**Hand-over after the visit: wheel carriage for large pipes**

The customer rents out cabled sewer inspection crawlers. Crews return them scratched, silted and pressure-washed. In pipes from 1000 to 2000 mm the crawler sits too low and drives through the flow. They want a large-pipe wheel carriage: a four-wheeled frame that carries the crawler and is driven by it. They expect to pay a premium price if it survives the hire fleet. We plan 120 a year.

**What it must fit**
- The crawler weighs 20 kg with its camera. Its own wheels come off.
- Its flat belly sits between guides 130 mm apart, 48 mm below the middle axle. One M5 holding screw lies 175 mm ahead of that axle.
- The middle axle ends in rounded triangles, 178 mm over the tips. They fit a hole whose corners reach 14 mm from the axis, with 4.5 mm radius.
- Each side drives separately, at 60 rpm and up to 25 N m at stall. There is no spare electrical outlet.

**What they ask for**
- Belly dry with 200 mm of water in the invert, at any pipe size in the range.
- Fully submersible: IP68, 10 m.
- At least 0.4 m/s. Forward on the stick stays forward, and steering stays as it is.
- One gloved person sets the crawler in and connects the drive without tools, apart from the M5 screw. No hand pull above 150 N.
- Carriage alone no more than 35 kg, for a two-person lift, and it must fit a van locker 850 × 700 × 400 mm.
- It must survive standing on two diagonal wheels, and one wheel jammed at full torque.
- The depot must be able to change one damaged wheel or drive corner without stripping the others.

We are a machine shop that turns and mills metal. This volume won't pay for casting dies, and one fitter builds each carriage with hand tools and a press.

---

**What the brief means in numbers**

Target weight is 24 kg, but adding up the units gives an estimate of 27.5 kg. I therefore load the structure with 48 kg including the crawler, about 470 N. On two diagonal wheels that is 235 N each. A jammed wheel may take a whole side's 25 N m.

**1. Height and stance: four legs in two flat A-frames**

The input axis stands 274 mm above flat ground. Each leg runs 316 mm from input axis to wheel axis at 33° below level, so it drops 172 mm and sets the wheelbase at 530 mm. With 203 mm wheels the carriage is 733 mm long. A steeper leg gives more height but a shorter wheelbase; a flatter one lowers the belly.

The wheels stand wide, 630 mm over the tyres. In a pipe they touch at the tread's outer edge, 297 mm from the middle. That puts the cradle's top 322 mm above the invert in a 1000 mm pipe and 270 mm in a 2000 mm pipe. The large pipe is the worst case.

**2. Drive down the legs: bevel gears and shafts**

With no electrical outlet, wheel motors are out. Chains would need tensioners and a long sealed case with a large cover. A shaft inside each leg needs only round seals, and the leg is its housing. Front and rear wheels of a side are geared together and the sides stay apart, so skid steering is kept.

The top gear has 33 teeth and drives two 22-tooth pinions, module 2. At the wheel, 16 teeth drive 30, module 3. The wheel turns 0.8 times per input turn.

The step up at the top comes from room. The gear must surround a 40 mm hollow shaft, while each pinion, 47.8 mm across, must pass through the leg's seat. The lower pair then brings the speed back down. The top gear lies outboard and the wheel gear inboard, so wheel and input turn the same way.

At stall a leg shaft carries 25 / 1.5 = 16.7 N m and a wheel 16.7 × 1.875 = 31 N m, before losses. The shaft is 18 mm in 42CrMo4 with 15 mm journals. On the 12 mm left under a keyway that is 16 × 16,700 / (π × 12³) = 49 MPa in shear. The overhung lower pinion adds 770 N × 20 mm of bending, 91 MPa, or 124 MPa combined. Each pinion key carries 2,220 N on 15 × 1.7 mm, or 87 MPa; the wheel gear's key 3,125 N on 14 × 2.2 mm, or 101 MPa. The gears are 16MnCr5, case-hardened; I estimate 290 MPa tooth bending and 1,075 MPa contact in the top mesh, still to be tested.

**3. Connecting the crawler with gloves on**

A screwed coupling is slow and clogs. A sprung plunger with a triangular socket slides inside each input shaft instead. Pulled 12 mm and given a quarter turn, it rests at 10.7 mm, which leaves 181 mm between the sockets for the 178 mm axle. One person parks both and has both hands free. Turned back, each socket snaps on at a slow turn of the axle.

The spring gives 72 to 94 N. Seal friction adds an estimated 35 N, so the pull is about 130 N. Two phosphor bronze feather keys carry the torque: 25 N m / 9 mm / 2 = 1,390 N each on 8.5 × 1.95 mm, or 84 MPa. Between their seats 11 mm of the plunger's stainless 304 stem is left: 16 × 25,000 / (π × 11³) = 96 MPa in shear. Bronze also keeps stainless from sliding on stainless in the keyways.

**4. Keeping sewage out at 10 m**

Ten metres is 1 bar. Plain lip seals stand only about 0.5 bar, so all twelve are of a pressure type rated for 5 bar, with the sprung lip toward the water. Input seals lie behind a laminate guard and circlip. Each axle has two seals in tandem, then a stainless cup swept by a V-ring against grit. The wheel hub's boss runs in the housing's nose with a 0.5 mm gap against fibre.

Input shafts and axles are stainless 316 with hard-chromed seal lands. At both ends of the plunger a wiper scrapes the rod before an O-ring and a plastic bush. Both rods are 24.92 mm, so a stroke draws no water in.

**5. Structure that takes knocks**

Legs, housings and cradle are 6061-T6. A leg is a 48 mm square standing on its corner between 68 mm square flanges, which leaves room for the flange screws. Standing on two diagonal wheels puts 54 N m of bending on its top: 54,000 / 9,330 mm³ = 5.8 MPa.

The axle bearings are 115 mm apart, because the wheel housing narrows and reaches into the wheel. The outer one sees 235 × 169 / 115 = 345 N from the wheel load.

The cradle is a 12 mm plate with a window. On two diagonal wheels its rear bar, 37 × 12 mm, takes 17 N m from twist and 27 N m from bending: 44,000 / 888 mm³ = 50 MPa. It rests on a 15 mm bracket at each side, which hangs by three M8 screws from the A-frame's flat keel. The bracket's 54 mm neck takes 39 N m of bending (19 MPa) and 62 N m of twist (18 MPa), or 37 MPa combined. With stall and skid steering I estimate 58 MPa, to be tested.

**6. Wheels**

Solid natural rubber is moulded and bonded onto a machined hub, so nothing can go flat. The wheel sits on a 16 mm square and is held by one M8 screw, sunk in the hub's face.

**Making, at 120 a year**
- Turned from bar or billet, then milled: housings, covers, hubs, shafts, plungers and knobs. Seats that must share an axis are cut in one chucking where they can be.
- Legs: sawn from square bar, turned at the ends and milled. Guide rails and feather keys: milled from bar.
- Cradle plate and brackets: laser-cut, with holes milled from below.
- Gears: turned, teeth milled, keyway broached, hardened and ground. Keyway corners have 0.5 mm radius for the quench.
- Bearing carriers, axle seal cups and pinion washers: turned. Coupling springs: coiled from stainless wire.
- Shims and seal guards: laser-cut.
- Tyres: moulded on the hub, the one piece that needs a mould.
- Bought: bearings, seals, wipers, bushes, circlips, O-rings, parallel keys, standard shims, wedge-lock and sealing washers, dowels and screws. The carriage has no cables or hoses.

**Assembly and service**
1. Press the bearing carriers into each leg; fit shaft, bearings, shims, keys and pinions.
2. Build each axle, slide it into its housing from inboard and close the cover. Then fit seals, cup and V-ring over a sleeve.
3. Build each input shaft into its housing, close the cover, and fit seals, guards and circlips. Add plunger and knob.
4. Grease the gears, bolt two legs to each top housing and a gearbox to each leg. Leak-test by vacuum at a leg plug.
5. Screw rails and brackets to the cradle, then dowel and screw on both side frames.
6. Fit the wheels.

For service, a wheel comes off with one screw, a wheel gearbox with four more.

**Check against the brief**
- Belly above 200 mm of water: met, 270 mm at worst.
- Locker: met, 733 × 630 × 319 mm.
- Mass up to 35 kg: met on the estimate of 27.5 kg, though above my 24 kg target, for which 3.5 kg must still come off. Weigh the first one.
- Speed: met, 60 × 0.8 × π × 0.203 / 60 = 0.51 m/s. Direction: met. Steering: met; turning on the spot at 0.8 grip takes 0.8 × 470 × 0.265 / 0.594 × 0.1015 × 0.8 = 14 of the 25 N m, before losses.
- Crawler fit and 20 kg payload: met, with rails 130 mm apart, cradle 48 mm under the axis and M5 slot 175 mm ahead, though the parked sockets clear the axle by only 1.7 mm a side. There is no end stop; the crawler is set along the rails by eye, within the sockets' 3 mm lead-in. A stop must be added.
- One gloved person, no tools: both plungers park by hand; to be tested with gloves on.
- Hand pull up to 150 N: about 130 N, to be tested with new seals.
- IP68, 10 m: seals rated for it; the whole carriage is to be tested.
- Hire fleet and pressure washing: not shown. IP68 doesn't cover jets; a jet test and a life sum for seals and teeth are needed.
- Two diagonal wheels: met, 50 MPa at most against about 240 MPa yield for 6061-T6.
- Jammed wheel: the leg shaft holds, 124 against 650 MPa yield, and so do the keys, 101 against about 200 MPa. The plunger's 96 MPa is under 304's shear yield of about 118 MPa, but leaves out the keyway's notch and repeated stalls; work out its fatigue before release, or take a stronger stainless. Tooth stress is to be tested, as is the overhung pinions' give, estimated at 0.06 mm.
- Depot repair by corner: met by the bolted joints; a new leg or gearbox needs its mesh checked and the leak test repeated.
- Price: not costed yet; that comes before any offer. Twelve pressure seals and fourteen hardened gears and pinions are where the money goes.

design.py (build123d, millimetres) builds the pieces and their assembly, and ends with product, the parts list, where each made piece names the folder of its shop programs. Its other words: bodies: what moves as one, the first standing still; joins: how the copies of a body hold; joints: a tree, each at 0 in the pose drawn; stops: copies that meet at the end of a range; couples: gears, screws, belts and cables; rolls: how it runs on the floor; springs: their two ends; order: each copy with the way it comes from, and how far; show: about six seconds of the product at work; along: threaded on before the wire is fixed; part_of: the larger machine; carries: the load of its use; yearly: how many are made in a year; spec: the ratings, loads, sizes and flows of such a product; tools: tool points with their payload. Part 1 of 2:

FILE: design.py
"""Large-pipe wheel carriage of a sewer inspection crawler.

The crawler sits on the cradle. On each side its axle turns a sprung coupling, and bevel
gears and a shaft in each leg take the drive down to two wheels. Each knob is pulled and
given a quarter turn, and rests there while the crawler is lowered. Turned back, it lets
its socket snap on at a slow turn of the axle.
"""
import math

from build123d import *


# ---- Layout. Housings and their shafts have z outward, from the plane of the legs.
WHEEL_D = 203
LEG_ANGLE = 33  # below level
LEG_REACH = 316  # input axis to wheel axis
LEG_PLANE = 166  # from the middle of the carriage
INPUT_Z = WHEEL_D / 2 + LEG_REACH * math.sin(math.radians(LEG_ANGLE))
LEG_WAYS = (-LEG_ANGLE, 180 + LEG_ANGLE)  # about the input axis
LEAD = 0.5  # lead-in and edge chamfer
SEAL_LEAD = 1  # lead-in that a seal passes
SPIGOT_PLAY, LID_PLAY = 0.06, 0.1
SEAT_PLAY, JOURNAL_PRESS = 0.02, 0.01  # bearings, all 2RS and C3: the standing outer rings slide in H7, the inner rings are pressed on m5
END_PLAY = 0.1  # of input shaft and axle, at the bearing that the gear doesn't thrust against
LAND_RELIEF, LAND_CHROME = 0.12, 0.04  # a seal's land is ground so far under size, then hard-chromed: h11 before and after, and a bearing passes
GEAR_PLAY = 0.03  # over the journal's nominal size
KEY_PRESS, KEY_CHAMFER = 0.02, 0.3  # P9 seat
GEAR_CORNER = 0.5  # in the keyways and recesses of the hardened gears
SLIDE_PLAY = 0.08
BLEND = 4  # between a barrel and the side of its boss
SADDLE = 10.5  # between a barrel and the top of its boss

# ---- Standard parts
PITCH = {3: 0.5, 4: 0.7, 6: 1, 8: 1.25}
CLEARANCE = {3: 3.4, 4: 4.5, 6: 6.6, 8: 9}
CAP_HEAD = {3: 5.5, 4: 7, 6: 10}  # ISO 4762
SUNK_HEAD = 2.24  # ISO 10642, times the thread
BUTTON_HEAD = {4: 7.6, 8: 14}  # ISO 7380
HEX_KEY, SMALL_HEX_KEY = {3: 2.5, 4: 3, 6: 5}, {4: 2.5, 6: 4, 8: 5}
INPUT_BEARING = (40, 52, 7)  # 6808: bore, outside, width
LEG_BEARING = (15, 32, 9)  # 6002
AXLE_BEARING = (20, 42, 12)  # 6004
INPUT_JOURNAL, LEG_JOURNAL, AXLE_JOURNAL = (size[0] + JOURNAL_PRESS for size in (INPUT_BEARING, LEG_BEARING, AXLE_BEARING))
INPUT_SEAT_D, LEG_SEAT_D, AXLE_SEAT_D = (size[1] + SEAT_PLAY for size in (INPUT_BEARING, LEG_BEARING, AXLE_BEARING))
INPUT_LAND_D, AXLE_LAND_D = (size[0] - LAND_RELIEF for size in (INPUT_BEARING, AXLE_BEARING))
INPUT_SEAL = (40, 62, 7)  # pressure type in the sizes of DIN 3760: its sprung lip faces the water, its back lies on a rib
GUARD = (40.2, 61.7, 1.5)  # under the circlip: it closes the seal's cup, which is packed with grease
INPUT_NOSE_D, INPUT_NOSE_L = 37.4, 2.6  # the lead-in of 25 degrees that the seal's lip asks for
AXLE_SEAL = (20, 35, 7)  # the same type, two in tandem and packed with grease: both sprung lips face the water
V_RING = (20, 4, 6)  # type A: shaft (its bore is 18 free), height, fitted width (7.5 free)
CLIP_T, CLIP_GROOVE_D, CLIP_GROOVE_W = 2, 65, 2.15  # DIN 472 62 x 2
CLIP_WIDTH, CLIP_LUG, CLIP_HOLE, CLIP_GAP = 5.5, 7.3, 2.5, 8.1
CORD, CORD_GROOVE_W, CORD_GROOVE_DEPTH = 2, 3, 1.5  # O-rings, squeezed by a quarter
SLIDE_CORD, SLIDE_GROOVE_W, SLIDE_GLAND = 2.5, 3.3, 2.14  # the coupling's sliding O-rings, squeezed by a seventh
KNOB_CORD, KNOB_GROOVE_W, KNOB_GLAND = 1.5, 2, 1.2
GUIDE_BUSH, WIPER, WIPER_LIP = (25, 28, 12), (25, 32, 5), 2  # ISO 3547 in plastic, and a press-in rod wiper: bore, outside, length
SHIM = 0.5  # each is picked from 0.3 to 0.8: a gear's shim sets its mesh, then a bearing's shim the end play
PINION_SHIM, AXLE_SHIM, AXLE_BEARING_SHIM = (15, 21), (20, 28), (30, 42)  # DIN 988
INPUT_SHIM, INPUT_BEARING_SHIM = (40.3, 44), (48, 51.7)  # narrower than DIN 988, to touch one ring only
PINION_KEY = (5, 20, 3, 2.3)  # DIN 6885: width, length, depth in shaft and in hub
INPUT_KEY, DRIVE_KEY = (5, 14, 3, 2.3), (6, 20, 3.5, 2.8)
DOWEL_D, DOWEL_L, DOWEL_HOLE = 4, 12, 7
DOWEL_TIGHT, DOWEL_FREE = DOWEL_D - 0.02, DOWEL_D + 0.1  # reamed in the leg, and in a housing, where the spigot centres

# ---- Straight bevel gears, 33:22 up and 16:30 down: 0.8 wheel turns to an input turn, in water-resistant grease
PRESSURE_ANGLE = 20
BACKLASH = 0.1  # in modules, at the heel; the cutter's ridges and the quench take about half of it
ADDENDUM, DEDENDUM, SHIFT = 0.9, 1.25, 0.25  # in modules; the pinions are shifted out
APEX_MESH, APEX_MODULE = (33, 22), 2  # teeth of gear and pinion; fine, to leave a rim of 1.2 tooth depths over each keyway
WHEEL_MESH, WHEEL_MODULE = (30, 16), 3
STALL_TORQUE = 25  # N m at an input; one wheel may take it all

# ---- Leg: z runs down it from the upper flange's face
FLANGE, FLANGE_T, FLANGE_CORNER = 68, 12, 4
CORNER_DEPTH, CORNER_RUN_OUT = 15, 3  # a boss has its flange's round corners, which run out short of the barrel
APEX_SEAT, WHEEL_SEAT = 54, 69  # flange faces from the input and the wheel axis
LEG_L = LEG_REACH - APEX_SEAT - WHEEL_SEAT
LEG_SQUARE, LEG_BLEND = 48, 3  # stands on a corner between the flanges
LEG_BORE, LEG_LAND_D, LEG_LAND_Z = 40, 34, 69  # the wall is thicker under the plugs
CARRIER_D, CARRIER_Z, CARRIER_L, CARRIER_LIP_D = 42, -7, 11, 28
CARRIER_PRESS, CARRIER_CLOSES = 0.03, 0.015  # the press closes its bore, which is turned so much larger
VENTS, VENT_D, VENT_CIRCLE = 2, 2.5, 37  # through a carrier, so that a side frame is one room
LEG_FLOAT = 0.2  # end play of the leg shaft, for tolerance and heat
SPIGOT_D, SPIGOT_L, SPIGOT_CORD = 56, 9, 4  # the O-ring's middle lies 4 from the flange
BOLT, BOLT_L, BOLT_SQUARE, BOLT_THREAD = 6, 20, 57, 10  # lengths
BOLT_SPOTS = [(i * BOLT_SQUARE / 2, j * BOLT_SQUARE / 2) for i, j in ((1, 1), (-1, 1), (-1, -1), (1, -1))]
DOWEL_SPOTS = [(29, 14), (-29, -14)]
PLUG, PLUG_L, PLUG_Z, PLUG_WAYS = 6, 8, 77, (45, 135)  # leak-test and vent plugs in the upper faces
PLUG_WASHER = (6.2, 10, 1)  # DIN 7603
LEG_SHOULDER, CARRIER_END = CARRIER_Z + LEG_BEARING[2], CARRIER_Z + CARRIER_L
LEG_OUTSIDE = [((SPIGOT_D - SPIGOT_PLAY) / 2, -SPIGOT_L, LEAD), ((SPIGOT_D - SPIGOT_PLAY) / 2, 0)]
LEG_INSIDE = [(CARRIER_D / 2, -SPIGOT_L, LEAD), (CARRIER_D / 2, CARRIER_END), (LEG_BORE / 2, CARRIER_END)]
LEG_LAND = [(LEG_BORE / 2, LEG_LAND_Z), (LEG_LAND_D / 2, LEG_LAND_Z)]
CARRIER_OUTSIDE = [((CARRIER_D + CARRIER_PRESS) / 2, CARRIER_Z, LEAD), ((CARRIER_D + CARRIER_PRESS) / 2, CARRIER_END, LEAD)]
CARRIER_LIP = LEG_SHOULDER + LEG_FLOAT / 2
CARRIER_INSIDE = [((LEG_SEAT_D + CARRIER_CLOSES) / 2, CARRIER_Z, LEAD), ((LEG_SEAT_D + CARRIER_CLOSES) / 2, CARRIER_LIP),
                  (CARRIER_LIP_D / 2, CARRIER_LIP), (CARRIER_LIP_D / 2, CARRIER_END)]

# ---- Leg shaft and pinions
LEG_SHAFT_D = 18  # at stall it tilts 7 minutes in its bearings, and a pinion gives 0.06
PINION_GRIP, PINION_HUB_D, PINION_RECESS_D = 22, 26, 21
END_SCREW, END_SCREW_L, END_THREAD, END_WASHER = 4, 12, 10, (4.5, 20, 3)  # the washer bridges the bore
PINION_Z = CARRIER_Z - SHIM  # the upper pinion's back
SHAFT_END = PINION_Z - PINION_GRIP + LEAD
PINION_KEY_Z = PINION_Z - PINION_KEY[1] / 2 - LEAD
SHAFT_OUTSIDE = [(LEG_JOURNAL / 2, SHAFT_END, LEAD), (LEG_JOURNAL / 2, LEG_SHOULDER), (LEG_SHAFT_D / 2, LEG_SHOULDER)]
UPPER_TOE, LOWER_TOE = 24.5, 35  # from the cones' apex

# ---- Apex housing and cover
APEX_D, APEX_NOSE_D = 90, 72
APEX_NOSE, APEX_MOUTH, APEX_FACE = -64, 50, 58
APEX_ROOM_D, APEX_RIB_D, APEX_RIB = 69, 49, 2
SPIGOT_BORE, PINION_WAY_D, APEX_BORE_DEPTH = SPIGOT_L + 1, 50, 32
SEAL_DEPTH = 12.5  # of the seal's floor under the face
INNER_SEAL_Z, OUTER_SEAL_Z = APEX_NOSE + SEAL_DEPTH, APEX_FACE - SEAL_DEPTH
INNER_SHOULDER = INNER_SEAL_Z + APEX_RIB
INNER_BEARING_Z = INNER_SHOULDER + SHIM + END_PLAY
OUTER_BEARING_Z = OUTER_SEAL_Z - APEX_RIB - INPUT_BEARING[2]
APEX_FLOOR, APEX_CORD_Z = -41, 41.5
COVER_SCREW, COVER_SCREW_L, COVER_THREAD = 4, 12, 10  # lengths
APEX_SCREWS, APEX_SCREW_CIRCLE, APEX_SCREW_START = 6, 77, 30
APEX_SINK_D, APEX_SINK = 8, 4.2
CRADLE_DROP = 48  # of the cradle's top under the input axis
PLATE_T = 12
KEEL_DROP, KEEL_END = CRADLE_DROP + PLATE_T, 6  # a flat keel between the bosses stands on the cradle's bracket
KEEL_SCREW, KEEL_SCREW_L, KEEL_THREAD = 8, 25, 16.5
KEEL_SCREWS, KEEL_DOWELS = [(-13, -22), (13, -22), (0, -8)], [(-20, -14), (20, -14)]  # x and z
APEX_OUTSIDE = [(APEX_NOSE_D / 2, APEX_NOSE), (APEX_D / 2, -FLANGE / 2), (APEX_D / 2, APEX_MOUTH)]
APEX_SEAL_BORE = [(INPUT_SEAL[1] / 2, APEX_NOSE, LEAD), (INPUT_SEAL[1] / 2, INNER_SEAL_Z), (APEX_RIB_D / 2, INNER_SEAL_Z)]
APEX_ROOM = [(APEX_ROOM_D / 2, APEX_MOUTH, SEAL_LEAD), (APEX_ROOM_D / 2, APEX_FLOOR), (INPUT_SEAT_D / 2, APEX_FLOOR, LEAD),
             (INPUT_SEAT_D / 2, INNER_SHOULDER), (APEX_RIB_D / 2, INNER_SHOULDER)]
APEX_COVER_OUTSIDE = [((APEX_ROOM_D - SPIGOT_PLAY) / 2, OUTER_BEARING_Z, LEAD), ((APEX_ROOM_D - SPIGOT_PLAY) / 2, APEX_MOUTH),
                      (APEX_D / 2, APEX_MOUTH), (APEX_D / 2, APEX_FACE, SEAL_LEAD)]
APEX_COVER_SEAT = [(INPUT_SEAT_D / 2, OUTER_BEARING_Z, LEAD), (INPUT_SEAT_D / 2, OUTER_BEARING_Z + INPUT_BEARING[2]),
                   (APEX_RIB_D / 2, OUTER_BEARING_Z + INPUT_BEARING[2])]
APEX_COVER_SEAL_BORE = [(INPUT_SEAL[1] / 2, APEX_FACE, LEAD), (INPUT_SEAL[1] / 2, OUTER_SEAL_Z), (APEX_RIB_D / 2, OUTER_SEAL_Z)]
INNER_CLIP_Z = INNER_SEAL_Z - INPUT_SEAL[2] - GUARD[2]  # the faces that the guards lie against
OUTER_CLIP_Z = OUTER_SEAL_Z + INPUT_SEAL[2] + GUARD[2]

# ---- Input shaft, apex gear, coupling and knob. Each end of the shaft holds a wiper, an O-ring and a plastic bush, all for one size of rod,
# so a stroke draws no water in. Spring and keys between them get 3 g of grease.
INPUT_ENDS = (APEX_NOSE + 1, APEX_FACE + 1)
INPUT_COLLAR_D, INPUT_WAIST_D, INPUT_WAIST = 43, 32, (-39, -28, 10, 15.5)
INPUT_LANDS = (INNER_SHOULDER, OUTER_BEARING_Z + INPUT_BEARING[2] + LEAD)  # where the journals step down to the seals' lands
APEX_GEAR_FRONT, APEX_GEAR_BACK, APEX_GEAR_RIM = 21.5, OUTER_BEARING_Z - SHIM, 29  # the hub begins behind the roots of the toe
APEX_GEAR_TOE_D, APEX_GEAR_HUB_D = 54, 56
INPUT_KEY_Z = (APEX_GEAR_FRONT + APEX_GEAR_BACK) / 2
GUIDE_D, ROD_LEAD = GUIDE_BUSH[0] - SLIDE_PLAY, (1, 3)  # the coupling's guide and the knob's spigot, and their taper for the wiper's lip
STEM_D, STEM_WAY_D, SPRING_ROOM_D, KNOB_PLAY = 18, 18.5, 26, 0.2  # the stem runs clear of the shaft
GUIDE_END, SPRING_SEAT, KEYWAY_END, STEM_END = -38, 12, 26, 70
WIPER_DEPTH = WIPER[2] + WIPER_LIP + LEAD  # from an end of the shaft; the lip stays inside it
BUSH_DEPTH = WIPER_DEPTH + SLIDE_GROOVE_W  # the O-ring lies between the two
KNOB_CORD_Z = 65
SOCKET_Z, SOCKET_D, SOCKET_L = -86, 37, 11
STROKE = INPUT_ENDS[0] - SOCKET_Z - SOCKET_L
SOCKET_REACH, SOCKET_CORNER, PILOT_D = 14, 4.5, 10  # rounded triangle of the crawler's axle, and the hole in its floor
SOCKET_DEPTH, SOCKET_LEAD, PILOT_DEPTH = 10, 3, 22
# Two grooves between the keyways let grease and air pass. Pulled right out, both bronze feather keys are clear of their keyways;
# a quarter turn on, their tips rest in the mouths of these grooves
FEATHER_WAYS, FEATHER_CLEAR, REST_TURN, BYPASS = (0, 180), 0.5, 90, (25, 4)
FEATHER_Z = KEYWAY_END + FEATHER_CLEAR - STROKE + DRIVE_KEY[1] / 2
REST = STROKE - FEATHER_CLEAR - (DRIVE_KEY[0] - math.sqrt(DRIVE_KEY[0] ** 2 - BYPASS[1] ** 2)) / 2
SPRING_WIRE, SPRING_D, SPRING_COILS, SPRING_FREE = 2.2, 24, 11, 90  # 72 to 94 N, against some 35 N of O-rings and wipers
KNOB_D, KNOB_NECK_D, KNOB_FLOOR_D, KNOB_BLEND = 57, 33, 16, 20
KNOB_NECK, KNOB_FLOOR, KNOB_FACE, KNOB_RIM = 78, 84, 96, 2
KNOB_END, KNOB_SLOT = KEYWAY_END, 9  # its end is the coupling's stop, and a slot across it takes the feather keys
SLOT_END = KNOB_END + KNOB_SLOT
SLOT_RELIEF, SLOT_RAMP = 0.6, 1.2  # the slot ends in a relief, outside and inside, so wiper and O-rings meet a ramp and not its edge
KNOB_FOOT = INPUT_ENDS[1] + LEAD  # the neck stays clear of the shaft
KNOB_SCREW, KNOB_SCREW_L, KNOB_THREAD = 6, 25, 13  # lengths
INPUT_OUTSIDE = [(INPUT_NOSE_D / 2, INPUT_ENDS[0]), (INPUT_LAND_D / 2, INPUT_ENDS[0] + INPUT_NOSE_L), (INPUT_LAND_D / 2, INPUT_LANDS[0]),
                 (INPUT_JOURNAL / 2, INPUT_LANDS[0]), (INPUT_JOURNAL / 2, INNER_BEARING_Z + INPUT_BEARING[2]),
                 (INPUT_COLLAR_D / 2, INNER_BEARING_Z + INPUT_BEARING[2]), (INPUT_COLLAR_D / 2, APEX_GEAR_FRONT),
                 (INPUT_JOURNAL / 2, APEX_GEAR_FRONT), (INPUT_JOURNAL / 2, INPUT_LANDS[1]),
                 (INPUT_LAND_D / 2, INPUT_LANDS[1]), (INPUT_LAND_D / 2, INPUT_ENDS[1] - INPUT_NOSE_L), (INPUT_NOSE_D / 2, INPUT_ENDS[1])]
INPUT_WAIST_CUT = [(d / 2, z) for d, z in zip((INPUT_COLLAR_D, INPUT_WAIST_D, INPUT_WAIST_D, INPUT_COLLAR_D), INPUT_WAIST)]
GLAND_BORE = [(WIPER[1] / 2, 0, LEAD), (WIPER[1] / 2, WIPER_DEPTH), (GUIDE_D / 2 + SLIDE_GLAND, WIPER_DEPTH, LEAD), (GUIDE_D / 2 + SLIDE_GLAND, BUSH_DEPTH),
              (GUIDE_BUSH[1] / 2, BUSH_DEPTH + SEAL_LEAD), (GUIDE_BUSH[1] / 2, BUSH_DEPTH + GUIDE_BUSH[2]), (SPRING_ROOM_D / 2, BUSH_DEPTH + GUIDE_BUSH[2])]
INPUT_GUIDE_GLAND, INPUT_KNOB_GLAND = ([(r, end + way * depth, *lead) for r, depth, *lead in GLAND_BORE] for end, way in zip(INPUT_ENDS, (1, -1)))
INPUT_STEM_WAY = [(SPRING_ROOM_D / 2, SPRING_SEAT), (STEM_WAY_D / 2, SPRING_SEAT, LEAD), (STEM_WAY_D / 2, KEYWAY_END), (SPRING_ROOM_D / 2, KEYWAY_END)]
STEM_GROOVE = (STEM_D - 2 * KNOB_GLAND, KNOB_CORD_Z - KNOB_GROOVE_W / 2, KNOB_CORD_Z + KNOB_GROOVE_W / 2)
COUPLING_OUTSIDE = [(SOCKET_D / 2, SOCKET_Z, SEAL_LEAD), (SOCKET_D / 2, SOCKET_Z + SOCKET_L, LEAD), (GUIDE_D / 2, SOCKET_Z + SOCKET_L),
                    (GUIDE_D / 2, GUIDE_END - ROD_LEAD[1]), (GUIDE_D / 2 - ROD_LEAD[0], GUIDE_END),
                    ((STEM_D - SLIDE_PLAY) / 2, GUIDE_END), ((STEM_D - SLIDE_PLAY) / 2, STEM_END, SEAL_LEAD)]
KNOB_OUTSIDE = [(GUIDE_D / 2 - ROD_LEAD[0], KNOB_END), (GUIDE_D / 2, KNOB_END + ROD_LEAD[1]), (GUIDE_D / 2, KNOB_FOOT), (KNOB_NECK_D / 2, KNOB_FOOT, LEAD),
                (KNOB_NECK_D / 2, KNOB_NECK, -KNOB_BLEND), (KNOB_D / 2, KNOB_FACE - KNOB_RIM), (KNOB_D / 2, KNOB_FACE, LEAD)]
KNOB_DISH = [(KNOB_D / 2 - 1.5, KNOB_FACE), (KNOB_D / 2 - 10, KNOB_FLOOR + 4.5), (KNOB_FLOOR_D / 2, KNOB_FLOOR)]  # three points of an arc
KNOB_RELIEF_CUT = [(GUIDE_D / 2, SLOT_END - LEAD - SLOT_RAMP), (GUIDE_D / 2 - SLOT_RELIEF, SLOT_END - LEAD),
                   (GUIDE_D / 2 - SLOT_RELIEF, SLOT_END), (GUIDE_D / 2, SLOT_END + SLOT_RAMP)]
KNOB_BORE = [(STEM_D / 2 + SLOT_RELIEF, KNOB_END, LEAD), (STEM_D / 2 + SLOT_RELIEF, SLOT_END), (STEM_D / 2, SLOT_END + SLOT_RAMP), (STEM_D / 2, STEM_END)]

# ---- Wheel housing, cover, gear and axle. The housing's cone reaches into the wheel, whose boss runs in its nose.
# Behind that gap a V-ring on the axle sweeps a stainless guard, which closes the seals' grease pack.
WHEEL_Z, HUB_BOSS_Z = 102, 8  # the tyre's inner face, and the hub's boss behind it
CAN_D, CAN_HALF, CAN_WALL, LID_T = 115, 47, 3, 4
CAN_MOUTH = LID_T - CAN_HALF
CAN_TAPER = 0.5  # of the cone's radius, from the side of the boss
CAN_MOUTH_D, CAN_LIP_END, CAN_RAMP_END, CAN_BORE_DEPTH, CAN_FLOOR = 97, -28, -18, 30, 70
CAN_CONE_Z = FLANGE / 2 - 1  # where the cone begins inside
PRY_D, PRY_DEPTH, PRY_CIRCLE = 14, 2, 119  # two notches under the cover's rim take a screwdriver
NOSE_D, NOSE_END, NOSE_RIB_D, NOSE_RIB, NOSE_GAP = 46, 118, 32, 3, 1
NOSE_Z = FLANGE / 2 + (CAN_D - NOSE_D) / 2 / CAN_TAPER
DRIVE_Z = WHEEL_Z + HUB_BOSS_Z - LEAD  # the land ends here, with the V-ring's back
NOSE_BORE_D, CUP_BORE, CUP_ROOM_D, CUP_FLOOR, CUP_L, CUP_PRESS = 38, 21, 35, 1.5, 6.5, 0.06  # the guard is a cup pressed into the nose
CUP_Z = DRIVE_Z - V_RING[2] - CUP_FLOOR
NOSE_SEAL_Z = CUP_Z - SEAL_LEAD - 2 * AXLE_SEAL[2]  # the inner seal's back
NOSE_SHOULDER = NOSE_SEAL_Z - NOSE_RIB
NOSE_BEARING_Z = NOSE_SHOULDER - SHIM - END_PLAY - AXLE_BEARING[2]
LID_SCREWS, LID_SCREW_CIRCLE, LID_SCREW_START = 4, 105, 45
LID_SPIGOT_END, LID_CORD_Z, LID_FLOOR, LID_RELIEF = -35, -39, -44, 0.8
LID_POCKET = (50, 88)
LID_BOSS_END = LID_FLOOR + AXLE_BEARING[2] - LEAD
WHEEL_GEAR_BACK = -(LID_FLOOR + AXLE_BEARING[2] + SHIM)  # inboard of the cones' apex
WHEEL_GEAR_FRONT, WHEEL_GEAR_WEB, WHEEL_GEAR_HUB_D, WHEEL_GEAR_TOE_D = 10, 27, 31, 69
WEB_HOLES, WEB_HOLE_D, WEB_CIRCLE = 6, 9, 49
AXLE_COLLAR_D, AXLE_WAIST_D, AXLE_WAIST = 24, 19, (-2, 1, 60, 65)
AXLE_KEY_Z = -(WHEEL_GEAR_FRONT + WHEEL_GEAR_BACK) / 2
DRIVE_SQUARE, DRIVE_D, DRIVE_L, DRIVE_PLAY = 16, 19.5, 23, 0.05  # the wheel's seat, whose end bears on the hub; 35 MPa at stall
DRIVE_RELIEF_D = 5  # drilled in the corners of the hub's square
WHEEL_SCREW, WHEEL_SCREW_L, WHEEL_THREAD, WHEEL_WASHER = 8, 20, 17, (8.7, 16.6, 2)  # on a wedge-lock pair
CAN_OUTSIDE = [(CAN_D / 2, CAN_MOUTH), (CAN_D / 2, FLANGE / 2), (NOSE_D / 2, NOSE_Z), (NOSE_D / 2, NOSE_END, SEAL_LEAD)]
CAN_ROOM = [(CAN_MOUTH_D / 2, CAN_MOUTH, SEAL_LEAD), (CAN_MOUTH_D / 2, CAN_LIP_END), (CAN_D / 2 - CAN_WALL, CAN_RAMP_END),
            (CAN_D / 2 - CAN_WALL, CAN_CONE_Z), (CAN_D / 2 - CAN_WALL - CAN_TAPER * (CAN_FLOOR - CAN_CONE_Z), CAN_FLOOR),
            (AXLE_SEAT_D / 2, CAN_FLOOR, SEAL_LEAD), (AXLE_SEAT_D / 2, NOSE_SHOULDER), (NOSE_RIB_D / 2, NOSE_SHOULDER)]
CAN_SEAL_BORE = [(NOSE_BORE_D / 2, NOSE_END, SEAL_LEAD), (NOSE_BORE_D / 2, CUP_Z), (AXLE_SEAL[1] / 2, CUP_Z, LEAD),
                 (AXLE_SEAL[1] / 2, NOSE_SEAL_Z), (NOSE_RIB_D / 2, NOSE_SEAL_Z)]
CUP_OUTSIDE = [((NOSE_BORE_D + CUP_PRESS) / 2, CUP_L), ((NOSE_BORE_D + CUP_PRESS) / 2, 0, LEAD)]
CUP_INSIDE = [(CUP_ROOM_D / 2, CUP_L), (CUP_ROOM_D / 2, CUP_FLOOR), (CUP_BORE / 2, CUP_FLOOR), (CUP_BORE / 2, 0)]
LID_OUTSIDE = [(LID_POCKET[0] / 2, LID_BOSS_END), (LID_POCKET[0] / 2, LID_SPIGOT_END), ((CAN_MOUTH_D - LID_PLAY) / 2, LID_SPIGOT_END, LEAD),
               ((CAN_MOUTH_D - LID_PLAY) / 2, CAN_MOUTH), (CAN_D / 2, CAN_MOUTH), (CAN_D / 2, -CAN_HALF)]
LID_SEAT = [(AXLE_SEAT_D / 2, LID_BOSS_END, LEAD), (AXLE_SEAT_D / 2, LID_FLOOR), (NOSE_RIB_D / 2, LID_FLOOR), (NOSE_RIB_D / 2, LID_FLOOR - LID_RELIEF)]
AXLE_ENDS = (LID_FLOOR + LEAD, WHEEL_Z + HUB_BOSS_Z + DRIVE_L)
AXLE_OUTSIDE = [(AXLE_JOURNAL / 2, AXLE_ENDS[0], LEAD), (AXLE_JOURNAL / 2, -WHEEL_GEAR_FRONT), (AXLE_COLLAR_D / 2, -WHEEL_GEAR_FRONT),
                (AXLE_COLLAR_D / 2, NOSE_BEARING_Z), (AXLE_JOURNAL / 2, NOSE_BEARING_Z), (AXLE_JOURNAL / 2, NOSE_SHOULDER),
                (AXLE_LAND_D / 2, NOSE_SHOULDER), (AXLE_LAND_D / 2, DRIVE_Z), (DRIVE_D / 2, DRIVE_Z), (DRIVE_D / 2, AXLE_ENDS[1], LEAD)]
AXLE_WAIST_CUT = [(d / 2, z) for d, z in zip((AXLE_COLLAR_D, AXLE_WAIST_D, AXLE_WAIST_D, AXLE_COLLAR_D), AXLE_WAIST)]

# ---- Wheel: z outward from the tyre's inner face
TYRE_W = 47
TREAD_W, TREAD_END_D, SIDEWALL_D = 29, 201, 167
LUGS, GROOVE_ANGLE = 24, 27
GROOVE_INNER, GROOVE_OUTER = (85, 4.8), (62, 1.4)  # radius and width of a groove's floor, at each face
HUB_FACE_D, HUB_RIM_D, HUB_RIM = 84, 132, 3
HUB_WAIST, HUB_BLEND = 20, 6  # under the rubber
HUB_RECESS_D, HUB_RECESS, HUB_RECESS_BLEND = 67, 4, 3
HUB_CIRCLE, HUB_HOLE_D, HUB_CENTRE_D, HUB_TAP = 54, 12, 18, 6
HUB_HOLE_DEPTH, HUB_TAP_DEPTH = 19, 10
DISH_D, DISH_FLOOR_D, DISH_ANGLE = 130, 62, 30
HUB_BOSS_D, HUB_WEB = NOSE_BORE_D - NOSE_GAP, 4
DISH_FLOOR = (DISH_D - DISH_FLOOR_D) / 2 * math.tan(math.radians(DISH_ANGLE))
HUB_SCREW_Z = HUB_BOSS_Z + DRIVE_L + HUB_WEB
HUB_OUTSIDE = [(HUB_RIM_D / 2, 0), (HUB_RIM_D / 2, HUB_RIM), (HUB_FACE_D / 2, HUB_WAIST, -HUB_BLEND), (HUB_FACE_D / 2, TYRE_W)]
HUB_FRONT = [(HUB_RECESS_D / 2, TYRE_W, LEAD), (HUB_RECESS_D / 2, TYRE_W - HUB_RECESS, -HUB_RECESS_BLEND),
             (HUB_CENTRE_D / 2, TYRE_W - HUB_RECESS), (HUB_CENTRE_D / 2, HUB_SCREW_Z)]

# ---- Cradle: z up from its underside
PLATE_L, PLATE_W, PLATE_CORNER = 276, 280, 10
TONGUE_END, TONGUE_W, TONGUE_BLEND = -188, 114, 14
WINDOW = (202, 130)
HOST_SLOT, HOST_SLOT_X = (16, 5.5), -175  # for the crawler's M5 screw
NOTCH_X, NOTCH_Y, NOTCH_CORNER = (112, 94), LEG_PLANE - FLANGE / 2 - 0.3, 4.5  # clears the legs
RAIL_L, RAIL_W, RAIL_T, RAIL_CORNER = 274, 22, 6, 6
RAIL_Y = (WINDOW[1] + RAIL_W) / 2
RAIL_SCREW, RAIL_SCREW_L, RAIL_SCREW_X, RAIL_THREAD, RAIL_HOLE = 3, 12, (-120, -40, 40, 120), 4.3, 5.1  # from below
RAIL_SINK_D, RAIL_SINK = 6.5, 3.5
PLATE_Z = INPUT_Z - KEEL_DROP

# ---- Cradle bracket, under wing and keel: y from the middle of the carriage, z up from its top. It bears the twist of standing on two wheels
BRACKET_T, BRACKET_CORNER, BRACKET_EDGE = 15, 8, 2
BRACKET_HALF = [(56, 100), (56, 120), (27, 130), (27, 154), (0, 170)]
CRADLE_SCREWS, CRADLE_DOWELS = [(-45, 110), (0, 110), (45, 110), (-16, 122), (16, 122)], [(-30, 110), (30, 110)]
CRADLE_SCREW_L, CRADLE_THREAD, CRADLE_HOLE, CRADLE_SINK_D, CRADLE_SINK = 16, 9.5, 11, 11, 7
KEEL_SINK_D, KEEL_SINK, BRACKET_DOWEL_L = 14.5, 4.5, 20
BRACKET_SCREWS, BRACKET_DOWELS = ([(x, LEG_PLANE + z) for x, z in spots] for spots in (KEEL_SCREWS, KEEL_DOWELS))

FLIP = Rot(180, 0, 0)
ON_FLOOR = (Align.CENTER, Align.CENTER, Align.MIN)
HANGING = (Align.CENTER, Align.CENTER, Align.MAX)


# ---- Sketches
def outline(points, plane=Plane.XY):
    """A closed outline. A third number at a corner is its chamfer or, if negative, its radius."""
    with BuildSketch(plane) as sketch:
        with BuildLine():
            Polyline(*[p[:2] for p in points], close=True)
        make_face()
        for u, v, size in (p for p in points if len(p) == 3):
            corner = sketch.vertices().sort_by_distance((u, v, 0))[0]
            chamfer(corner, size) if size > 0 else fillet(corner, -size)
    return sketch.sketch


def section(points):
    """Half the section of a turned piece, from (radius, z)."""
    return outline(points, Plane.XZ)


def band(inner_d, outer_d, z0, z1):
    """The section of a plain ring or groove."""
    return section([(inner_d / 2, z0), (outer_d / 2, z0), (outer_d / 2, z1), (inner_d / 2, z1)])


def cord_groove(d, z):
    return band(d - 2 * CORD_GROOVE_DEPTH, d, z - CORD_GROOVE_W / 2, z + CORD_GROOVE_W / 2)


def beside_boss(d, side):
    """What is turned away beside a boss, down to a barrel of diameter d."""
    return section([(d / 2, side * FLANGE / 2, -BLEND), (d, side * FLANGE / 2), (d, side * FLANGE), (d / 2, side * FLANGE)])


def other_end(points):
    """A profile of the leg or its shaft, at the lower end."""
    return [(p[0], LEG_L - p[1], *p[2:]) for p in reversed(points)]


def barrel_outline(d, seat, ways):
    """A barrel with a square boss along each way."""
    with BuildSketch() as sketch:
        Circle(d / 2)
        for way in ways:
            with Locations(Rot(0, 0, way)):
                Rectangle(seat, FLANGE, align=(Align.MIN, Align.CENTER))
        turn = math.degrees(math.asin(FLANGE / d))
        saddles = [way + turn * side for way in ways for side in (1, -1) if len(ways) == 1 or math.sin(math.radians(way + turn * side)) > 0]
        fillet([sketch.vertices().sort_by_distance(Vector(d / 2, 0).rotate(Axis.Z, a))[0] for a in saddles], SADDLE)
    return sketch.sketch


def apex_outline(seat, drop):
    """The apex barrel with both bosses, filled between them down to a flat."""
    sin, cos = math.sin(math.radians(LEG_ANGLE)), math.cos(math.radians(LEG_ANGLE))
    to_side, to_seat = (drop * cos - FLANGE / 2) / sin, (seat - drop * sin) / cos  # how far the flat runs to a boss's side, and to a seat
    with BuildSketch() as sketch:
        add(barrel_outline(APEX_D, seat, LEG_WAYS))
        if to_side < to_seat:
            Rectangle(2 * to_side, drop, align=(Align.CENTER, Align.MAX))
            fillet([sketch.vertices().sort_by_distance((side * to_side, -drop))[0] for side in (1, -1)], SADDLE)
        else:
            Polygon((-to_seat, -drop), (to_seat, -drop), (seat / cos - FLANGE / 2 * sin / cos, -FLANGE / 2),
                    (FLANGE / 2 * sin / cos - seat / cos, -FLANGE / 2), align=None)
    return sketch.sketch


def drive_outline():
    """The axle's end: a square with turned corners."""
    with BuildSketch() as sketch:
        Circle(DRIVE_D / 2)
        Rectangle(DRIVE_SQUARE - DRIVE_PLAY, DRIVE_SQUARE - DRIVE_PLAY, mode=Mode.INTERSECT)
    return sketch.sketch


def bracket_outline():
    corners = BRACKET_HALF + [(-x, y) for x, y in BRACKET_HALF[-2::-1]]
    return outline([(x, y, -BRACKET_CORNER) for x, y in corners])


def socket_outline():
    with BuildSketch() as sketch:
        RegularPolygon(SOCKET_REACH + SOCKET_CORNER, 3)
        fillet(sketch.vertices(), SOCKET_CORNER)
    return sketch.sketch


def key_seat(key, d, z):
    """A closed keyway's outline on the crown of a shaft, toward +x."""
    with BuildSketch(Plane((d / 2, 0, z), x_dir=(0, 0, 1), z_dir=(1, 0, 0))) as sketch:
        SlotOverall(key[1], key[0] - KEY_PRESS)
    return sketch.sketch


def keyway(key, d):
    """The section of a hub's keyway, toward +x."""
    with BuildSketch() as sketch:
        RectangleRounded(d / 2 + key[3], key[0], GEAR_CORNER, align=(Align.MIN, Align.CENTER))
    return sketch.sketch


def tapped(d, depth):
    """The section of a blind tapped hole under z = 0, with the drill's run-out."""
    core, drilled = (d - PITCH[d]) / 2, depth + 2 * PITCH[d]
    return section([(0, 0), (d / 2, 0), (d / 2, -depth), (core, -depth), (core, -drilled), (0, -drilled - core * math.tan(math.radians(20)))])


def leg_frame(way):
    """z down a leg, x outward."""
    return Rot(0, 0, way) * Location(Plane((0, 0, 0), x_dir=(0, 0, 1), z_dir=(1, 0, 0)))


def tapped_holes(places, d, depth):
    """Blind tapped holes, each under its place."""
    with BuildPart() as hole:
        revolve(tapped(d, depth), Axis.Z)
    return [place * hole.part for place in places]


def seat_holes(seat):
    """Bolt and dowel holes under a flange seat."""
    with BuildPart() as dowel:
        Cylinder(DOWEL_FREE / 2, DOWEL_HOLE, align=HANGING)
    return tapped_holes([seat * Pos(*p) for p in BOLT_SPOTS], BOLT, BOLT_THREAD) + [seat * Pos(*p) * dowel.part for p in DOWEL_SPOTS]


def boss_corners(seat, keel=False):
    """The middles of the round corners under a flange seat, each facing its quarter. The keel fills the lower inboard one."""
    places = [seat * Rot(0, 0, turn) * Pos(FLANGE / 2 - FLANGE_CORNER, FLANGE / 2 - FLANGE_CORNER) for turn in range(0, 360, 90)]
    return [p for p in places if not (keel and p.position.Y < -FLANGE / 2 and p.position.Z < 0)]


def corner_cuts(places):
    """What is milled off the corners of a boss."""
    reach = 2 * FLANGE_CORNER
    with BuildPart() as cut:
        revolve(section([(FLANGE_CORNER, 0), (reach, 0), (reach, -CORNER_DEPTH), (FLANGE_CORNER, -CORNER_DEPTH, -CORNER_RUN_OUT)]), Axis.Z, 90)
    return [place * cut.part for place in places]


APEX_SEATS = [leg_frame(way) * Pos(0, 0, APEX_SEAT) for way in LEG_WAYS]
CAN_SEAT = leg_frame(180) * Pos(0, 0, -WHEEL_SEAT) * FLIP
ENDS = (Location(), Pos(0, 0, LEG_L) * FLIP)  # of a leg: z points into it
APEX_SCREW_SPOTS = [Rot(0, 0, APEX_SCREW_START + k * 360 / APEX_SCREWS) * Pos(APEX_SCREW_CIRCLE / 2, 0) for k in range(APEX_SCREWS)]
LID_SCREW_SPOTS = [Rot(0, 0, LID_SCREW_START + k * 360 / LID_SCREWS) * Pos(LID_SCREW_CIRCLE / 2, 0) for k in range(LID_SCREWS)]
KEEL_SCREW_SPOTS, KEEL_DOWEL_SPOTS = ([Pos(x, -KEEL_DROP, z) * Rot(90, 0, 0) for x, z in spots] for spots in (KEEL_SCREWS, KEEL_DOWELS))
PRY_SPOTS = [(side * PRY_CIRCLE / 2, 0, CAN_MOUTH) for side in (1, -1)]
PLUG_SPOTS = [Rot(0, 0, way) * Pos(LEG_SQUARE / 2, 0, PLUG_Z) * Rot(0, 90, 0) for way in PLUG_WAYS]


# ---- Bevel teeth: the cones' apex is the origin, the gear lies toward +z, a tooth toward +x
class Bevel:
    def __init__(self, teeth, mate, module):
        shift = SHIFT if teeth < mate else -SHIFT
        self.teeth, self.module = teeth, module
        self.cone = math.atan2(teeth, mate)
        self.distance = module * math.hypot(teeth, mate) / 2
        self.base = math.asin(math.sin(self.cone) * math.cos(math.radians(PRESSURE_ANGLE)))
        self.tip = self.cone + math.atan((ADDENDUM + shift) * module / self.distance)
        self.root = self.cone - math.atan((DEDENDUM - shift) * module / self.distance)
        self.gap = (math.pi / 2 - 2 * shift * math.tan(math.radians(PRESSURE_ANGLE)) + BACKLASH / 2) / teeth

    def involute(self, angle):
        angle = max(angle, self.base)
        return math.acos(math.cos(angle) / math.cos(self.base)) / math.sin(self.base) - math.acos(math.tan(self.base) / math.tan(angle))

    def heel(self, angle):
        """(radius, z) on the back cone."""
        reach = self.distance / math.cos(angle - self.cone)
        return reach * math.sin(angle), reach * math.cos(angle)

    def flank(self, angle):
        """A point of the spherical involute of the gap about +x, in the plane that touches the back cone."""
        turn = self.gap + self.involute(angle) - self.involute(self.cone)
        ray = Vector(math.sin(angle) * math.cos(turn), math.sin(angle) * math.sin(turn), math.cos(angle))
        return ray * (self.distance / ray.dot(Vector(math.sin(self.cone), 0, math.cos(self.cone))))

    def gap_edges(self):
        """Root corner, then start, middle and end of the flank's arc."""
        low, high = max(self.base, self.root + 0.02), self.tip + 0.01
        return [self.flank(a) for a in (self.root, low, (low + high) / 2, high)]

    def gap_section(self, size):
        right = [p * size for p in self.gap_edges()]
        left = [Vector(p.X, -p.Y, p.Z) for p in right]
        with BuildLine() as line:
            Polyline(right[1], right[0], left[0], left[1])
            ThreePointArc(*left[1:])
            Line(left[3], right[3])
            ThreePointArc(*right[:0:-1])
        return Face(line.wire())

    def gaps(self):
        with BuildPart() as gap:
            loft([self.gap_section(0.62), self.gap_section(1.12)], ruled=True)
        return [Rot(0, 0, (k + 0.5) * 360 / self.teeth) * gap.part for k in range(self.teeth)]

    def crown(self, toe_r=None, toe_z=None):
        """The blank's corners from the toe's tip to the foot of the back cone."""
        toe = (toe_r, toe_r / math.tan(self.tip)) if toe_r else (toe_z * math.tan(self.tip), toe_z)
        return [toe, self.heel(self.tip), self.heel(self.root - 0.03)]


APEX_GEAR, UPPER_PINION = Bevel(*APEX_MESH, APEX_MODULE), Bevel(*APEX_MESH[::-1], APEX_MODULE)
WHEEL_GEAR, LOWER_PINION = Bevel(*WHEEL_MESH, WHEEL_MODULE), Bevel(*WHEEL_MESH[::-1], WHEEL_MODULE)


def pinion_profile(bevel, toe, seat):
    """Outside from toe to back, and inside from toe to back."""
    back, crown, bore = seat + PINION_Z, bevel.crown(toe_z=toe), (LEG_BEARING[0] + GEAR_PLAY) / 2
    front = back - PINION_GRIP
    recess = [(PINION_RECESS_D / 2, toe), (PINION_RECESS_D / 2, front, -GEAR_CORNER)] if front > toe else []
    return crown + [(PINION_HUB_D / 2, crown[-1][1], -1), (PINION_HUB_D / 2, back, LEAD)], recess + [(bore, front), (bore, back, LEAD)]


UPPER_PROFILE = pinion_profile(UPPER_PINION, UPPER_TOE, APEX_SEAT)
LOWER_PROFILE = pinion_profile(LOWER_PINION, LOWER_TOE, WHEEL_SEAT)
APEX_CROWN = APEX_GEAR.crown(toe_r=APEX_GEAR_TOE_D / 2)
APEX_GEAR_PROFILE = (APEX_CROWN + [(APEX_CROWN[-1][0], APEX_GEAR_RIM), (APEX_GEAR_HUB_D / 2, APEX_GEAR_RIM, -1), (APEX_GEAR_HUB_D / 2, APEX_GEAR_BACK, LEAD)],
                     [(APEX_GEAR_TOE_D / 2, APEX_GEAR_FRONT, -GEAR_CORNER), ((INPUT_BEARING[0] + GEAR_PLAY) / 2, APEX_GEAR_FRONT, LEAD),
                      ((INPUT_BEARING[0] + GEAR_PLAY) / 2, APEX_GEAR_BACK)])
WHEEL_CROWN = WHEEL_GEAR.crown(toe_r=WHEEL_GEAR_TOE_D / 2)
WHEEL_GEAR_PROFILE = (WHEEL_CROWN + [(WHEEL_CROWN[-1][0], WHEEL_GEAR_BACK)],
                      [(WHEEL_GEAR_TOE_D / 2, WHEEL_GEAR_WEB, -1), (WHEEL_GEAR_HUB_D / 2, WHEEL_GEAR_WEB, -1), (WHEEL_GEAR_HUB_D / 2, WHEEL_GEAR_FRONT),
                       ((AXLE_BEARING[0] + GEAR_PLAY) / 2, WHEEL_GEAR_FRONT, LEAD), ((AXLE_BEARING[0] + GEAR_PLAY) / 2, WHEEL_GEAR_BACK)])


# ---- Made pieces
def bevel_gear(bevel, profile, key, bore):
    outside, inside = profile
    with BuildPart() as gear:
        revolve(section(outside + inside[::-1]), Axis.Z)
        add(bevel.gaps(), mode=Mode.SUBTRACT)
        extrude(keyway(key, bore), outside[-1][1], mode=Mode.SUBTRACT)
    return gear.part


def make_apex_gear():
    return bevel_gear(APEX_GEAR, APEX_GEAR_PROFILE, INPUT_KEY, INPUT_BEARING[0])


def make_upper_pinion():
    return bevel_gear(UPPER_PINION, UPPER_PROFILE, PINION_KEY, LEG_BEARING[0])


def make_lower_pinion():
    return bevel_gear(LOWER_PINION, LOWER_PROFILE, PINION_KEY, LEG_BEARING[0])


def make_wheel_gear():
    with BuildPart() as gear:
        add(bevel_gear(WHEEL_GEAR, WHEEL_GEAR_PROFILE, DRIVE_KEY, AXLE_BEARING[0]))
        with Locations((0, 0, WHEEL_GEAR_BACK)), PolarLocations(WEB_CIRCLE / 2, WEB_HOLES):
            Hole(WEB_HOLE_D / 2)
    return gear.part


def seat_bore(*steps):
    """The section of the bore under a flange seat, with a lead-in for the O-ring."""
    return section([(0, 0), (SPIGOT_D / 2 + SEAL_LEAD, 0), (SPIGOT_D / 2, -SEAL_LEAD), *steps, (0, steps[-1][1])])


def sunk_hole(d, depth):
    """The section of a countersunk clearance hole under z = 0."""
    head, bore = SUNK_HEAD * d / 2, CLEARANCE[d] / 2
    return section([(0, 0), (head, 0), (bore, bore - head), (bore, -depth), (0, -depth)])


def make_apex_housing():
    with BuildPart() as bore:
        revolve(seat_bore((SPIGOT_D / 2, -SPIGOT_BORE), (PINION_WAY_D / 2, -SPIGOT_BORE), (PINION_WAY_D / 2, -APEX_BORE_DEPTH)), Axis.Z)
    with BuildPart() as housing:
        with BuildSketch(Plane.XY.offset(-FLANGE / 2)):
            add(apex_outline(APEX_SEAT, CRADLE_DROP))
            Circle(APEX_ROOM_D / 2, mode=Mode.SUBTRACT)
        extrude(amount=FLANGE + BLEND)
        with BuildSketch(Plane.XY.offset(-FLANGE / 2)):
            add(apex_outline(APEX_SEAT, KEEL_DROP))
            Circle(APEX_ROOM_D / 2, mode=Mode.SUBTRACT)
        extrude(amount=FLANGE / 2 + KEEL_END)
        revolve(beside_boss(APEX_D, 1), Axis.Z, mode=Mode.SUBTRACT)
        revolve(section(APEX_OUTSIDE + APEX_ROOM + APEX_SEAL_BORE[::-1]), Axis.Z)
        revolve(band(INPUT_SEAL[0], CLIP_GROOVE_D, INNER_CLIP_Z - CLIP_GROOVE_W, INNER_CLIP_Z), Axis.Z, mode=Mode.SUBTRACT)
        for seat in APEX_SEATS:
            add([seat * bore.part, *seat_holes(seat), *corner_cuts(boss_corners(seat, keel=True))], mode=Mode.SUBTRACT)
        add(tapped_holes([Pos(0, 0, APEX_MOUTH) * p for p in APEX_SCREW_SPOTS], COVER_SCREW, COVER_THREAD), mode=Mode.SUBTRACT)
        add(tapped_holes(KEEL_SCREW_SPOTS, KEEL_SCREW, KEEL_THREAD), mode=Mode.SUBTRACT)
        with Locations(*KEEL_DOWEL_SPOTS):
            Cylinder(DOWEL_FREE / 2, DOWEL_HOLE, align=HANGING, mode=Mode.SUBTRACT)
    return housing.part


def make_apex_cover():
    with BuildPart() as cover:
        revolve(section(APEX_COVER_OUTSIDE + APEX_COVER_SEAL_BORE + APEX_COVER_SEAT[::-1]), Axis.Z)
        revolve(cord_groove(APEX_ROOM_D, APEX_CORD_Z), Axis.Z, mode=Mode.SUBTRACT)
        revolve(band(INPUT_SEAL[0], CLIP_GROOVE_D, OUTER_CLIP_Z, OUTER_CLIP_Z + CLIP_GROOVE_W), Axis.Z, mode=Mode.SUBTRACT)
        with Locations(*[Pos(0, 0, APEX_FACE) * p for p in APEX_SCREW_SPOTS]):
            CounterBoreHole(CLEARANCE[COVER_SCREW] / 2, APEX_SINK_D / 2, APEX_SINK)
    return cover.part

def make_input_shaft():
    with BuildPart() as shaft:
        revolve(section(INPUT_OUTSIDE + INPUT_KNOB_GLAND + (INPUT_GUIDE_GLAND + INPUT_STEM_WAY)[::-1]), Axis.Z)
        revolve(section(INPUT_WAIST_CUT), Axis.Z, mode=Mode.SUBTRACT)
        extrude(key_seat(INPUT_KEY, INPUT_BEARING[0], INPUT_KEY_Z), -INPUT_KEY[2], mode=Mode.SUBTRACT)
        with BuildSketch(Plane.XY.offset(SPRING_SEAT)):
            Rectangle(STEM_D + 2 * DRIVE_KEY[3], DRIVE_KEY[0] + SLIDE_PLAY)
            Rectangle(*BYPASS, rotation=REST_TURN)
        extrude(amount=KEYWAY_END - SPRING_SEAT, mode=Mode.SUBTRACT)
    return shaft.part


def make_coupling():
    with BuildPart() as coupling:
        revolve(section([(0, SOCKET_Z), *COUPLING_OUTSIDE, (0, STEM_END)]), Axis.Z)
        extrude(Pos(0, 0, SOCKET_Z) * socket_outline(), SOCKET_DEPTH, mode=Mode.SUBTRACT)
        chamfer(coupling.faces().sort_by(Axis.Z)[0].inner_wires()[0].edges(), SOCKET_LEAD)
        with Locations((0, 0, SOCKET_Z)):
            Cylinder(PILOT_D / 2, PILOT_DEPTH, align=ON_FLOOR, mode=Mode.SUBTRACT)
        for way in FEATHER_WAYS:
            extrude(Rot(0, 0, way) * key_seat(DRIVE_KEY, STEM_D, FEATHER_Z), -DRIVE_KEY[2], mode=Mode.SUBTRACT)
        revolve(band(STEM_GROOVE[0], STEM_D, *STEM_GROOVE[1:]), Axis.Z, mode=Mode.SUBTRACT)
        add(tapped_holes([Pos(0, 0, STEM_END)], KNOB_SCREW, KNOB_THREAD), mode=Mode.SUBTRACT)
    return coupling.part


def make_feather_key():
    return make_key(DRIVE_KEY)


def make_coupling_spring():
    with BuildPart() as spring:
        revolve(band(SPRING_D - 2 * SPRING_WIRE, SPRING_D, 0, SPRING_SEAT - GUIDE_END), Axis.Z)
    return spring.part


def make_knob():
    with BuildPart() as screw_hole:
        revolve(sunk_hole(KNOB_SCREW, KNOB_FLOOR - STEM_END), Axis.Z)
    with BuildPart() as knob:
        revolve(section([*KNOB_OUTSIDE, (0, KNOB_FACE), (0, STEM_END), *KNOB_BORE[::-1]]), Axis.Z)
        revolve(section(KNOB_RELIEF_CUT), Axis.Z, mode=Mode.SUBTRACT)
        with BuildSketch(Plane.XZ):
            with BuildLine():
                ThreePointArc(*KNOB_DISH)
                Polyline(KNOB_DISH[-1], (0, KNOB_FLOOR), (0, KNOB_FACE), KNOB_DISH[0])
            make_face()
        revolve(axis=Axis.Z, mode=Mode.SUBTRACT)
        add(Pos(0, 0, KNOB_FLOOR) * screw_hole.part, mode=Mode.SUBTRACT)
        with Locations((0, 0, KNOB_END)):
            Box(KNOB_NECK_D, DRIVE_KEY[0] + KNOB_PLAY, KNOB_SLOT, align=ON_FLOOR, mode=Mode.SUBTRACT)
    return knob.part


def make_leg():
    core = CARRIER_D / 2 + 1
    with BuildPart() as waist:  # what is milled off one face
        half = LEG_SQUARE / 2
        relief = [(half, FLANGE_T, -LEG_BLEND), (FLANGE, FLANGE_T), (FLANGE, LEG_L - FLANGE_T), (half, LEG_L - FLANGE_T, -LEG_BLEND)]
        extrude(section(relief), FLANGE, both=True)
    with BuildPart() as leg:
        with BuildSketch():
            RectangleRounded(FLANGE, FLANGE, FLANGE_CORNER)
            Circle(core, mode=Mode.SUBTRACT)
            with Locations(*BOLT_SPOTS):
                Circle(CLEARANCE[BOLT] / 2, mode=Mode.SUBTRACT)
        extrude(amount=LEG_L)
        for k in range(4):
            add(Rot(0, 0, 45 + 90 * k) * waist.part, mode=Mode.SUBTRACT)
        outside, inside = [*LEG_OUTSIDE, (core, 0)], LEG_INSIDE + LEG_LAND
        revolve(section(outside + other_end(outside) + (inside + other_end(inside))[::-1]), Axis.Z)
        for z in (-SPIGOT_CORD, LEG_L + SPIGOT_CORD):
            revolve(cord_groove(SPIGOT_D, z), Axis.Z, mode=Mode.SUBTRACT)
        with Locations(*[end * Pos(*p) for end in ENDS for p in DOWEL_SPOTS]):
            Cylinder(DOWEL_TIGHT / 2, DOWEL_HOLE, align=ON_FLOOR, mode=Mode.SUBTRACT)
        with Locations(*PLUG_SPOTS):
            Cylinder(PLUG / 2, LEG_SQUARE / 4, align=HANGING, mode=Mode.SUBTRACT)
    return leg.part


def make_bearing_carrier():
    with BuildPart() as carrier:
        revolve(section(CARRIER_OUTSIDE + CARRIER_INSIDE[::-1]), Axis.Z)
        with PolarLocations(VENT_CIRCLE / 2, VENTS):
            Hole(VENT_D / 2)
    return carrier.part


def make_pinion_washer():
    with BuildPart() as washer:
        revolve(band(*END_WASHER[:2], 0, END_WASHER[2]), Axis.Z)
    return washer.part


def make_apex_gear_shim():
    with BuildPart() as shim:
        revolve(band(*INPUT_SHIM, 0, SHIM), Axis.Z)
    return shim.part


def make_input_bearing_shim():
    with BuildPart() as shim:
        revolve(band(*INPUT_BEARING_SHIM, 0, SHIM), Axis.Z)
    return shim.part


def make_seal_guard():
    with BuildPart() as guard:
        revolve(band(*GUARD[:2], 0, GUARD[2]), Axis.Z)
    return guard.part


def make_axle_seal_guard():
    with BuildPart() as guard:
        revolve(section(CUP_OUTSIDE + CUP_INSIDE[::-1]), Axis.Z)
    return guard.part


def make_leg_shaft():
    with BuildPart() as shaft:
        revolve(section([(0, SHAFT_END), *SHAFT_OUTSIDE, *other_end(SHAFT_OUTSIDE), (0, LEG_L - SHAFT_END)]), Axis.Z)
        for z in (PINION_KEY_Z, LEG_L - PINION_KEY_Z):
            extrude(key_seat(PINION_KEY, LEG_BEARING[0], z), -PINION_KEY[2], mode=Mode.SUBTRACT)
        add(tapped_holes([Pos(0, 0, SHAFT_END) * FLIP, Pos(0, 0, LEG_L - SHAFT_END)], END_SCREW, END_THREAD), mode=Mode.SUBTRACT)
    return shaft.part


def make_wheel_housing():
    with BuildPart() as bore:
        revolve(seat_bore((SPIGOT_D / 2, -CAN_BORE_DEPTH)), Axis.Z)
    with BuildPart() as housing:
        with BuildSketch(Plane.XY.offset(FLANGE / 2)):
            add(barrel_outline(CAN_D, WHEEL_SEAT, [0]))
            Circle(CAN_D / 2 - CAN_WALL, mode=Mode.SUBTRACT)
        extrude(amount=-FLANGE - BLEND)
        revolve(beside_boss(CAN_D, -1), Axis.Z, mode=Mode.SUBTRACT)
        revolve(section(CAN_OUTSIDE + CAN_SEAL_BORE + CAN_ROOM[::-1]), Axis.Z)
        add([CAN_SEAT * bore.part, *seat_holes(CAN_SEAT), *corner_cuts(boss_corners(CAN_SEAT))], mode=Mode.SUBTRACT)
        add(tapped_holes([Pos(0, 0, CAN_MOUTH) * p * FLIP for p in LID_SCREW_SPOTS], COVER_SCREW, COVER_THREAD), mode=Mode.SUBTRACT)
        with Locations(*PRY_SPOTS):
            Cylinder(PRY_D / 2, PRY_DEPTH, align=ON_FLOOR, mode=Mode.SUBTRACT)
    return housing.part


def make_wheel_cover():
    with BuildPart() as screw_hole:
        revolve(sunk_hole(COVER_SCREW, LID_T), Axis.Z)
    with BuildPart() as cover:
        revolve(section([*LID_OUTSIDE, (0, -CAN_HALF), (0, LID_FLOOR - LID_RELIEF), *LID_SEAT[::-1]]), Axis.Z)
        revolve(cord_groove(CAN_MOUTH_D, LID_CORD_Z), Axis.Z, mode=Mode.SUBTRACT)
        revolve(band(*LID_POCKET, CAN_MOUTH, LID_SPIGOT_END), Axis.Z, mode=Mode.SUBTRACT)
        add([Pos(0, 0, -CAN_HALF) * p * FLIP * screw_hole.part for p in LID_SCREW_SPOTS], mode=Mode.SUBTRACT)
    return cover.part


def make_axle():
    with BuildPart() as axle:
        revolve(section([(0, AXLE_ENDS[0]), *AXLE_OUTSIDE, (0, AXLE_ENDS[1])]), Axis.Z)
        revolve(section(AXLE_WAIST_CUT), Axis.Z, mode=Mode.SUBTRACT)
        with BuildSketch(Plane.XY.offset(DRIVE_Z)):
            Circle(DRIVE_D)
            add(drive_outline(), mode=Mode.SUBTRACT)
        extrude(amount=AXLE_ENDS[1] - DRIVE_Z, mode=Mode.SUBTRACT)
        extrude(key_seat(DRIVE_KEY, AXLE_BEARING[0], AXLE_KEY_Z), -DRIVE_KEY[2], mode=Mode.SUBTRACT)
        add(tapped_holes([Pos(0, 0, AXLE_ENDS[1])], WHEEL_SCREW, WHEEL_THREAD), mode=Mode.SUBTRACT)
    return axle.part


def make_hub():
    back = [(CLEARANCE[WHEEL_SCREW] / 2, HUB_SCREW_Z), (CLEARANCE[WHEEL_SCREW] / 2, HUB_BOSS_Z), (HUB_BOSS_D / 2, HUB_BOSS_Z),
            (HUB_BOSS_D / 2, DISH_FLOOR), (DISH_FLOOR_D / 2, DISH_FLOOR), (DISH_D / 2, 0)]
    with BuildPart() as hub:
        revolve(section(HUB_OUTSIDE + HUB_FRONT + back), Axis.Z)
        with Locations((0, 0, HUB_BOSS_Z)):
            Box(DRIVE_SQUARE, DRIVE_SQUARE, DRIVE_L, align=ON_FLOOR, mode=Mode.SUBTRACT)
        chamfer(hub.edges().filter_by_position(Axis.Z, HUB_BOSS_Z - 0.1, HUB_BOSS_Z + 0.1), LEAD)
        with Locations((0, 0, HUB_BOSS_Z)), GridLocations(DRIVE_SQUARE, DRIVE_SQUARE, 2, 2):
            Cylinder(DRIVE_RELIEF_D / 2, DRIVE_L, align=ON_FLOOR, mode=Mode.SUBTRACT)
        with Locations((0, 0, TYRE_W)):
            with PolarLocations(HUB_CIRCLE / 2, 3):
                Cylinder(HUB_HOLE_D / 2, HUB_RECESS + HUB_HOLE_DEPTH, align=HANGING, mode=Mode.SUBTRACT)
        second_wheel = [Rot(0, 0, 60 + 120 * k) * Pos(HUB_CIRCLE / 2, 0, TYRE_W - HUB_RECESS) for k in range(3)]
        add(tapped_holes(second_wheel, HUB_TAP, HUB_TAP_DEPTH), mode=Mode.SUBTRACT)
    return hub.part


def groove_section(floor, z):
    (r, w), top = floor, WHEEL_D / 2 + 5
    flare = w / 2 + (top - r) * math.tan(math.radians(GROOVE_ANGLE / 2))
    return outline([(r, -w / 2), (top, -flare), (top, flare), (r, w / 2)], Plane.XY.offset(z))


def make_tyre():
    with BuildPart() as groove:
        loft([groove_section(GROOVE_INNER, 0), groove_section(GROOVE_OUTER, TYRE_W)], ruled=True)
    with BuildPart() as tyre:
        revolve(section([*HUB_OUTSIDE, (SIDEWALL_D / 2, TYRE_W), (TREAD_END_D / 2, TREAD_W), (WHEEL_D / 2, 0)]), Axis.Z)
        with PolarLocations(0, LUGS):
            add(groove.part, mode=Mode.SUBTRACT)
    return tyre.part
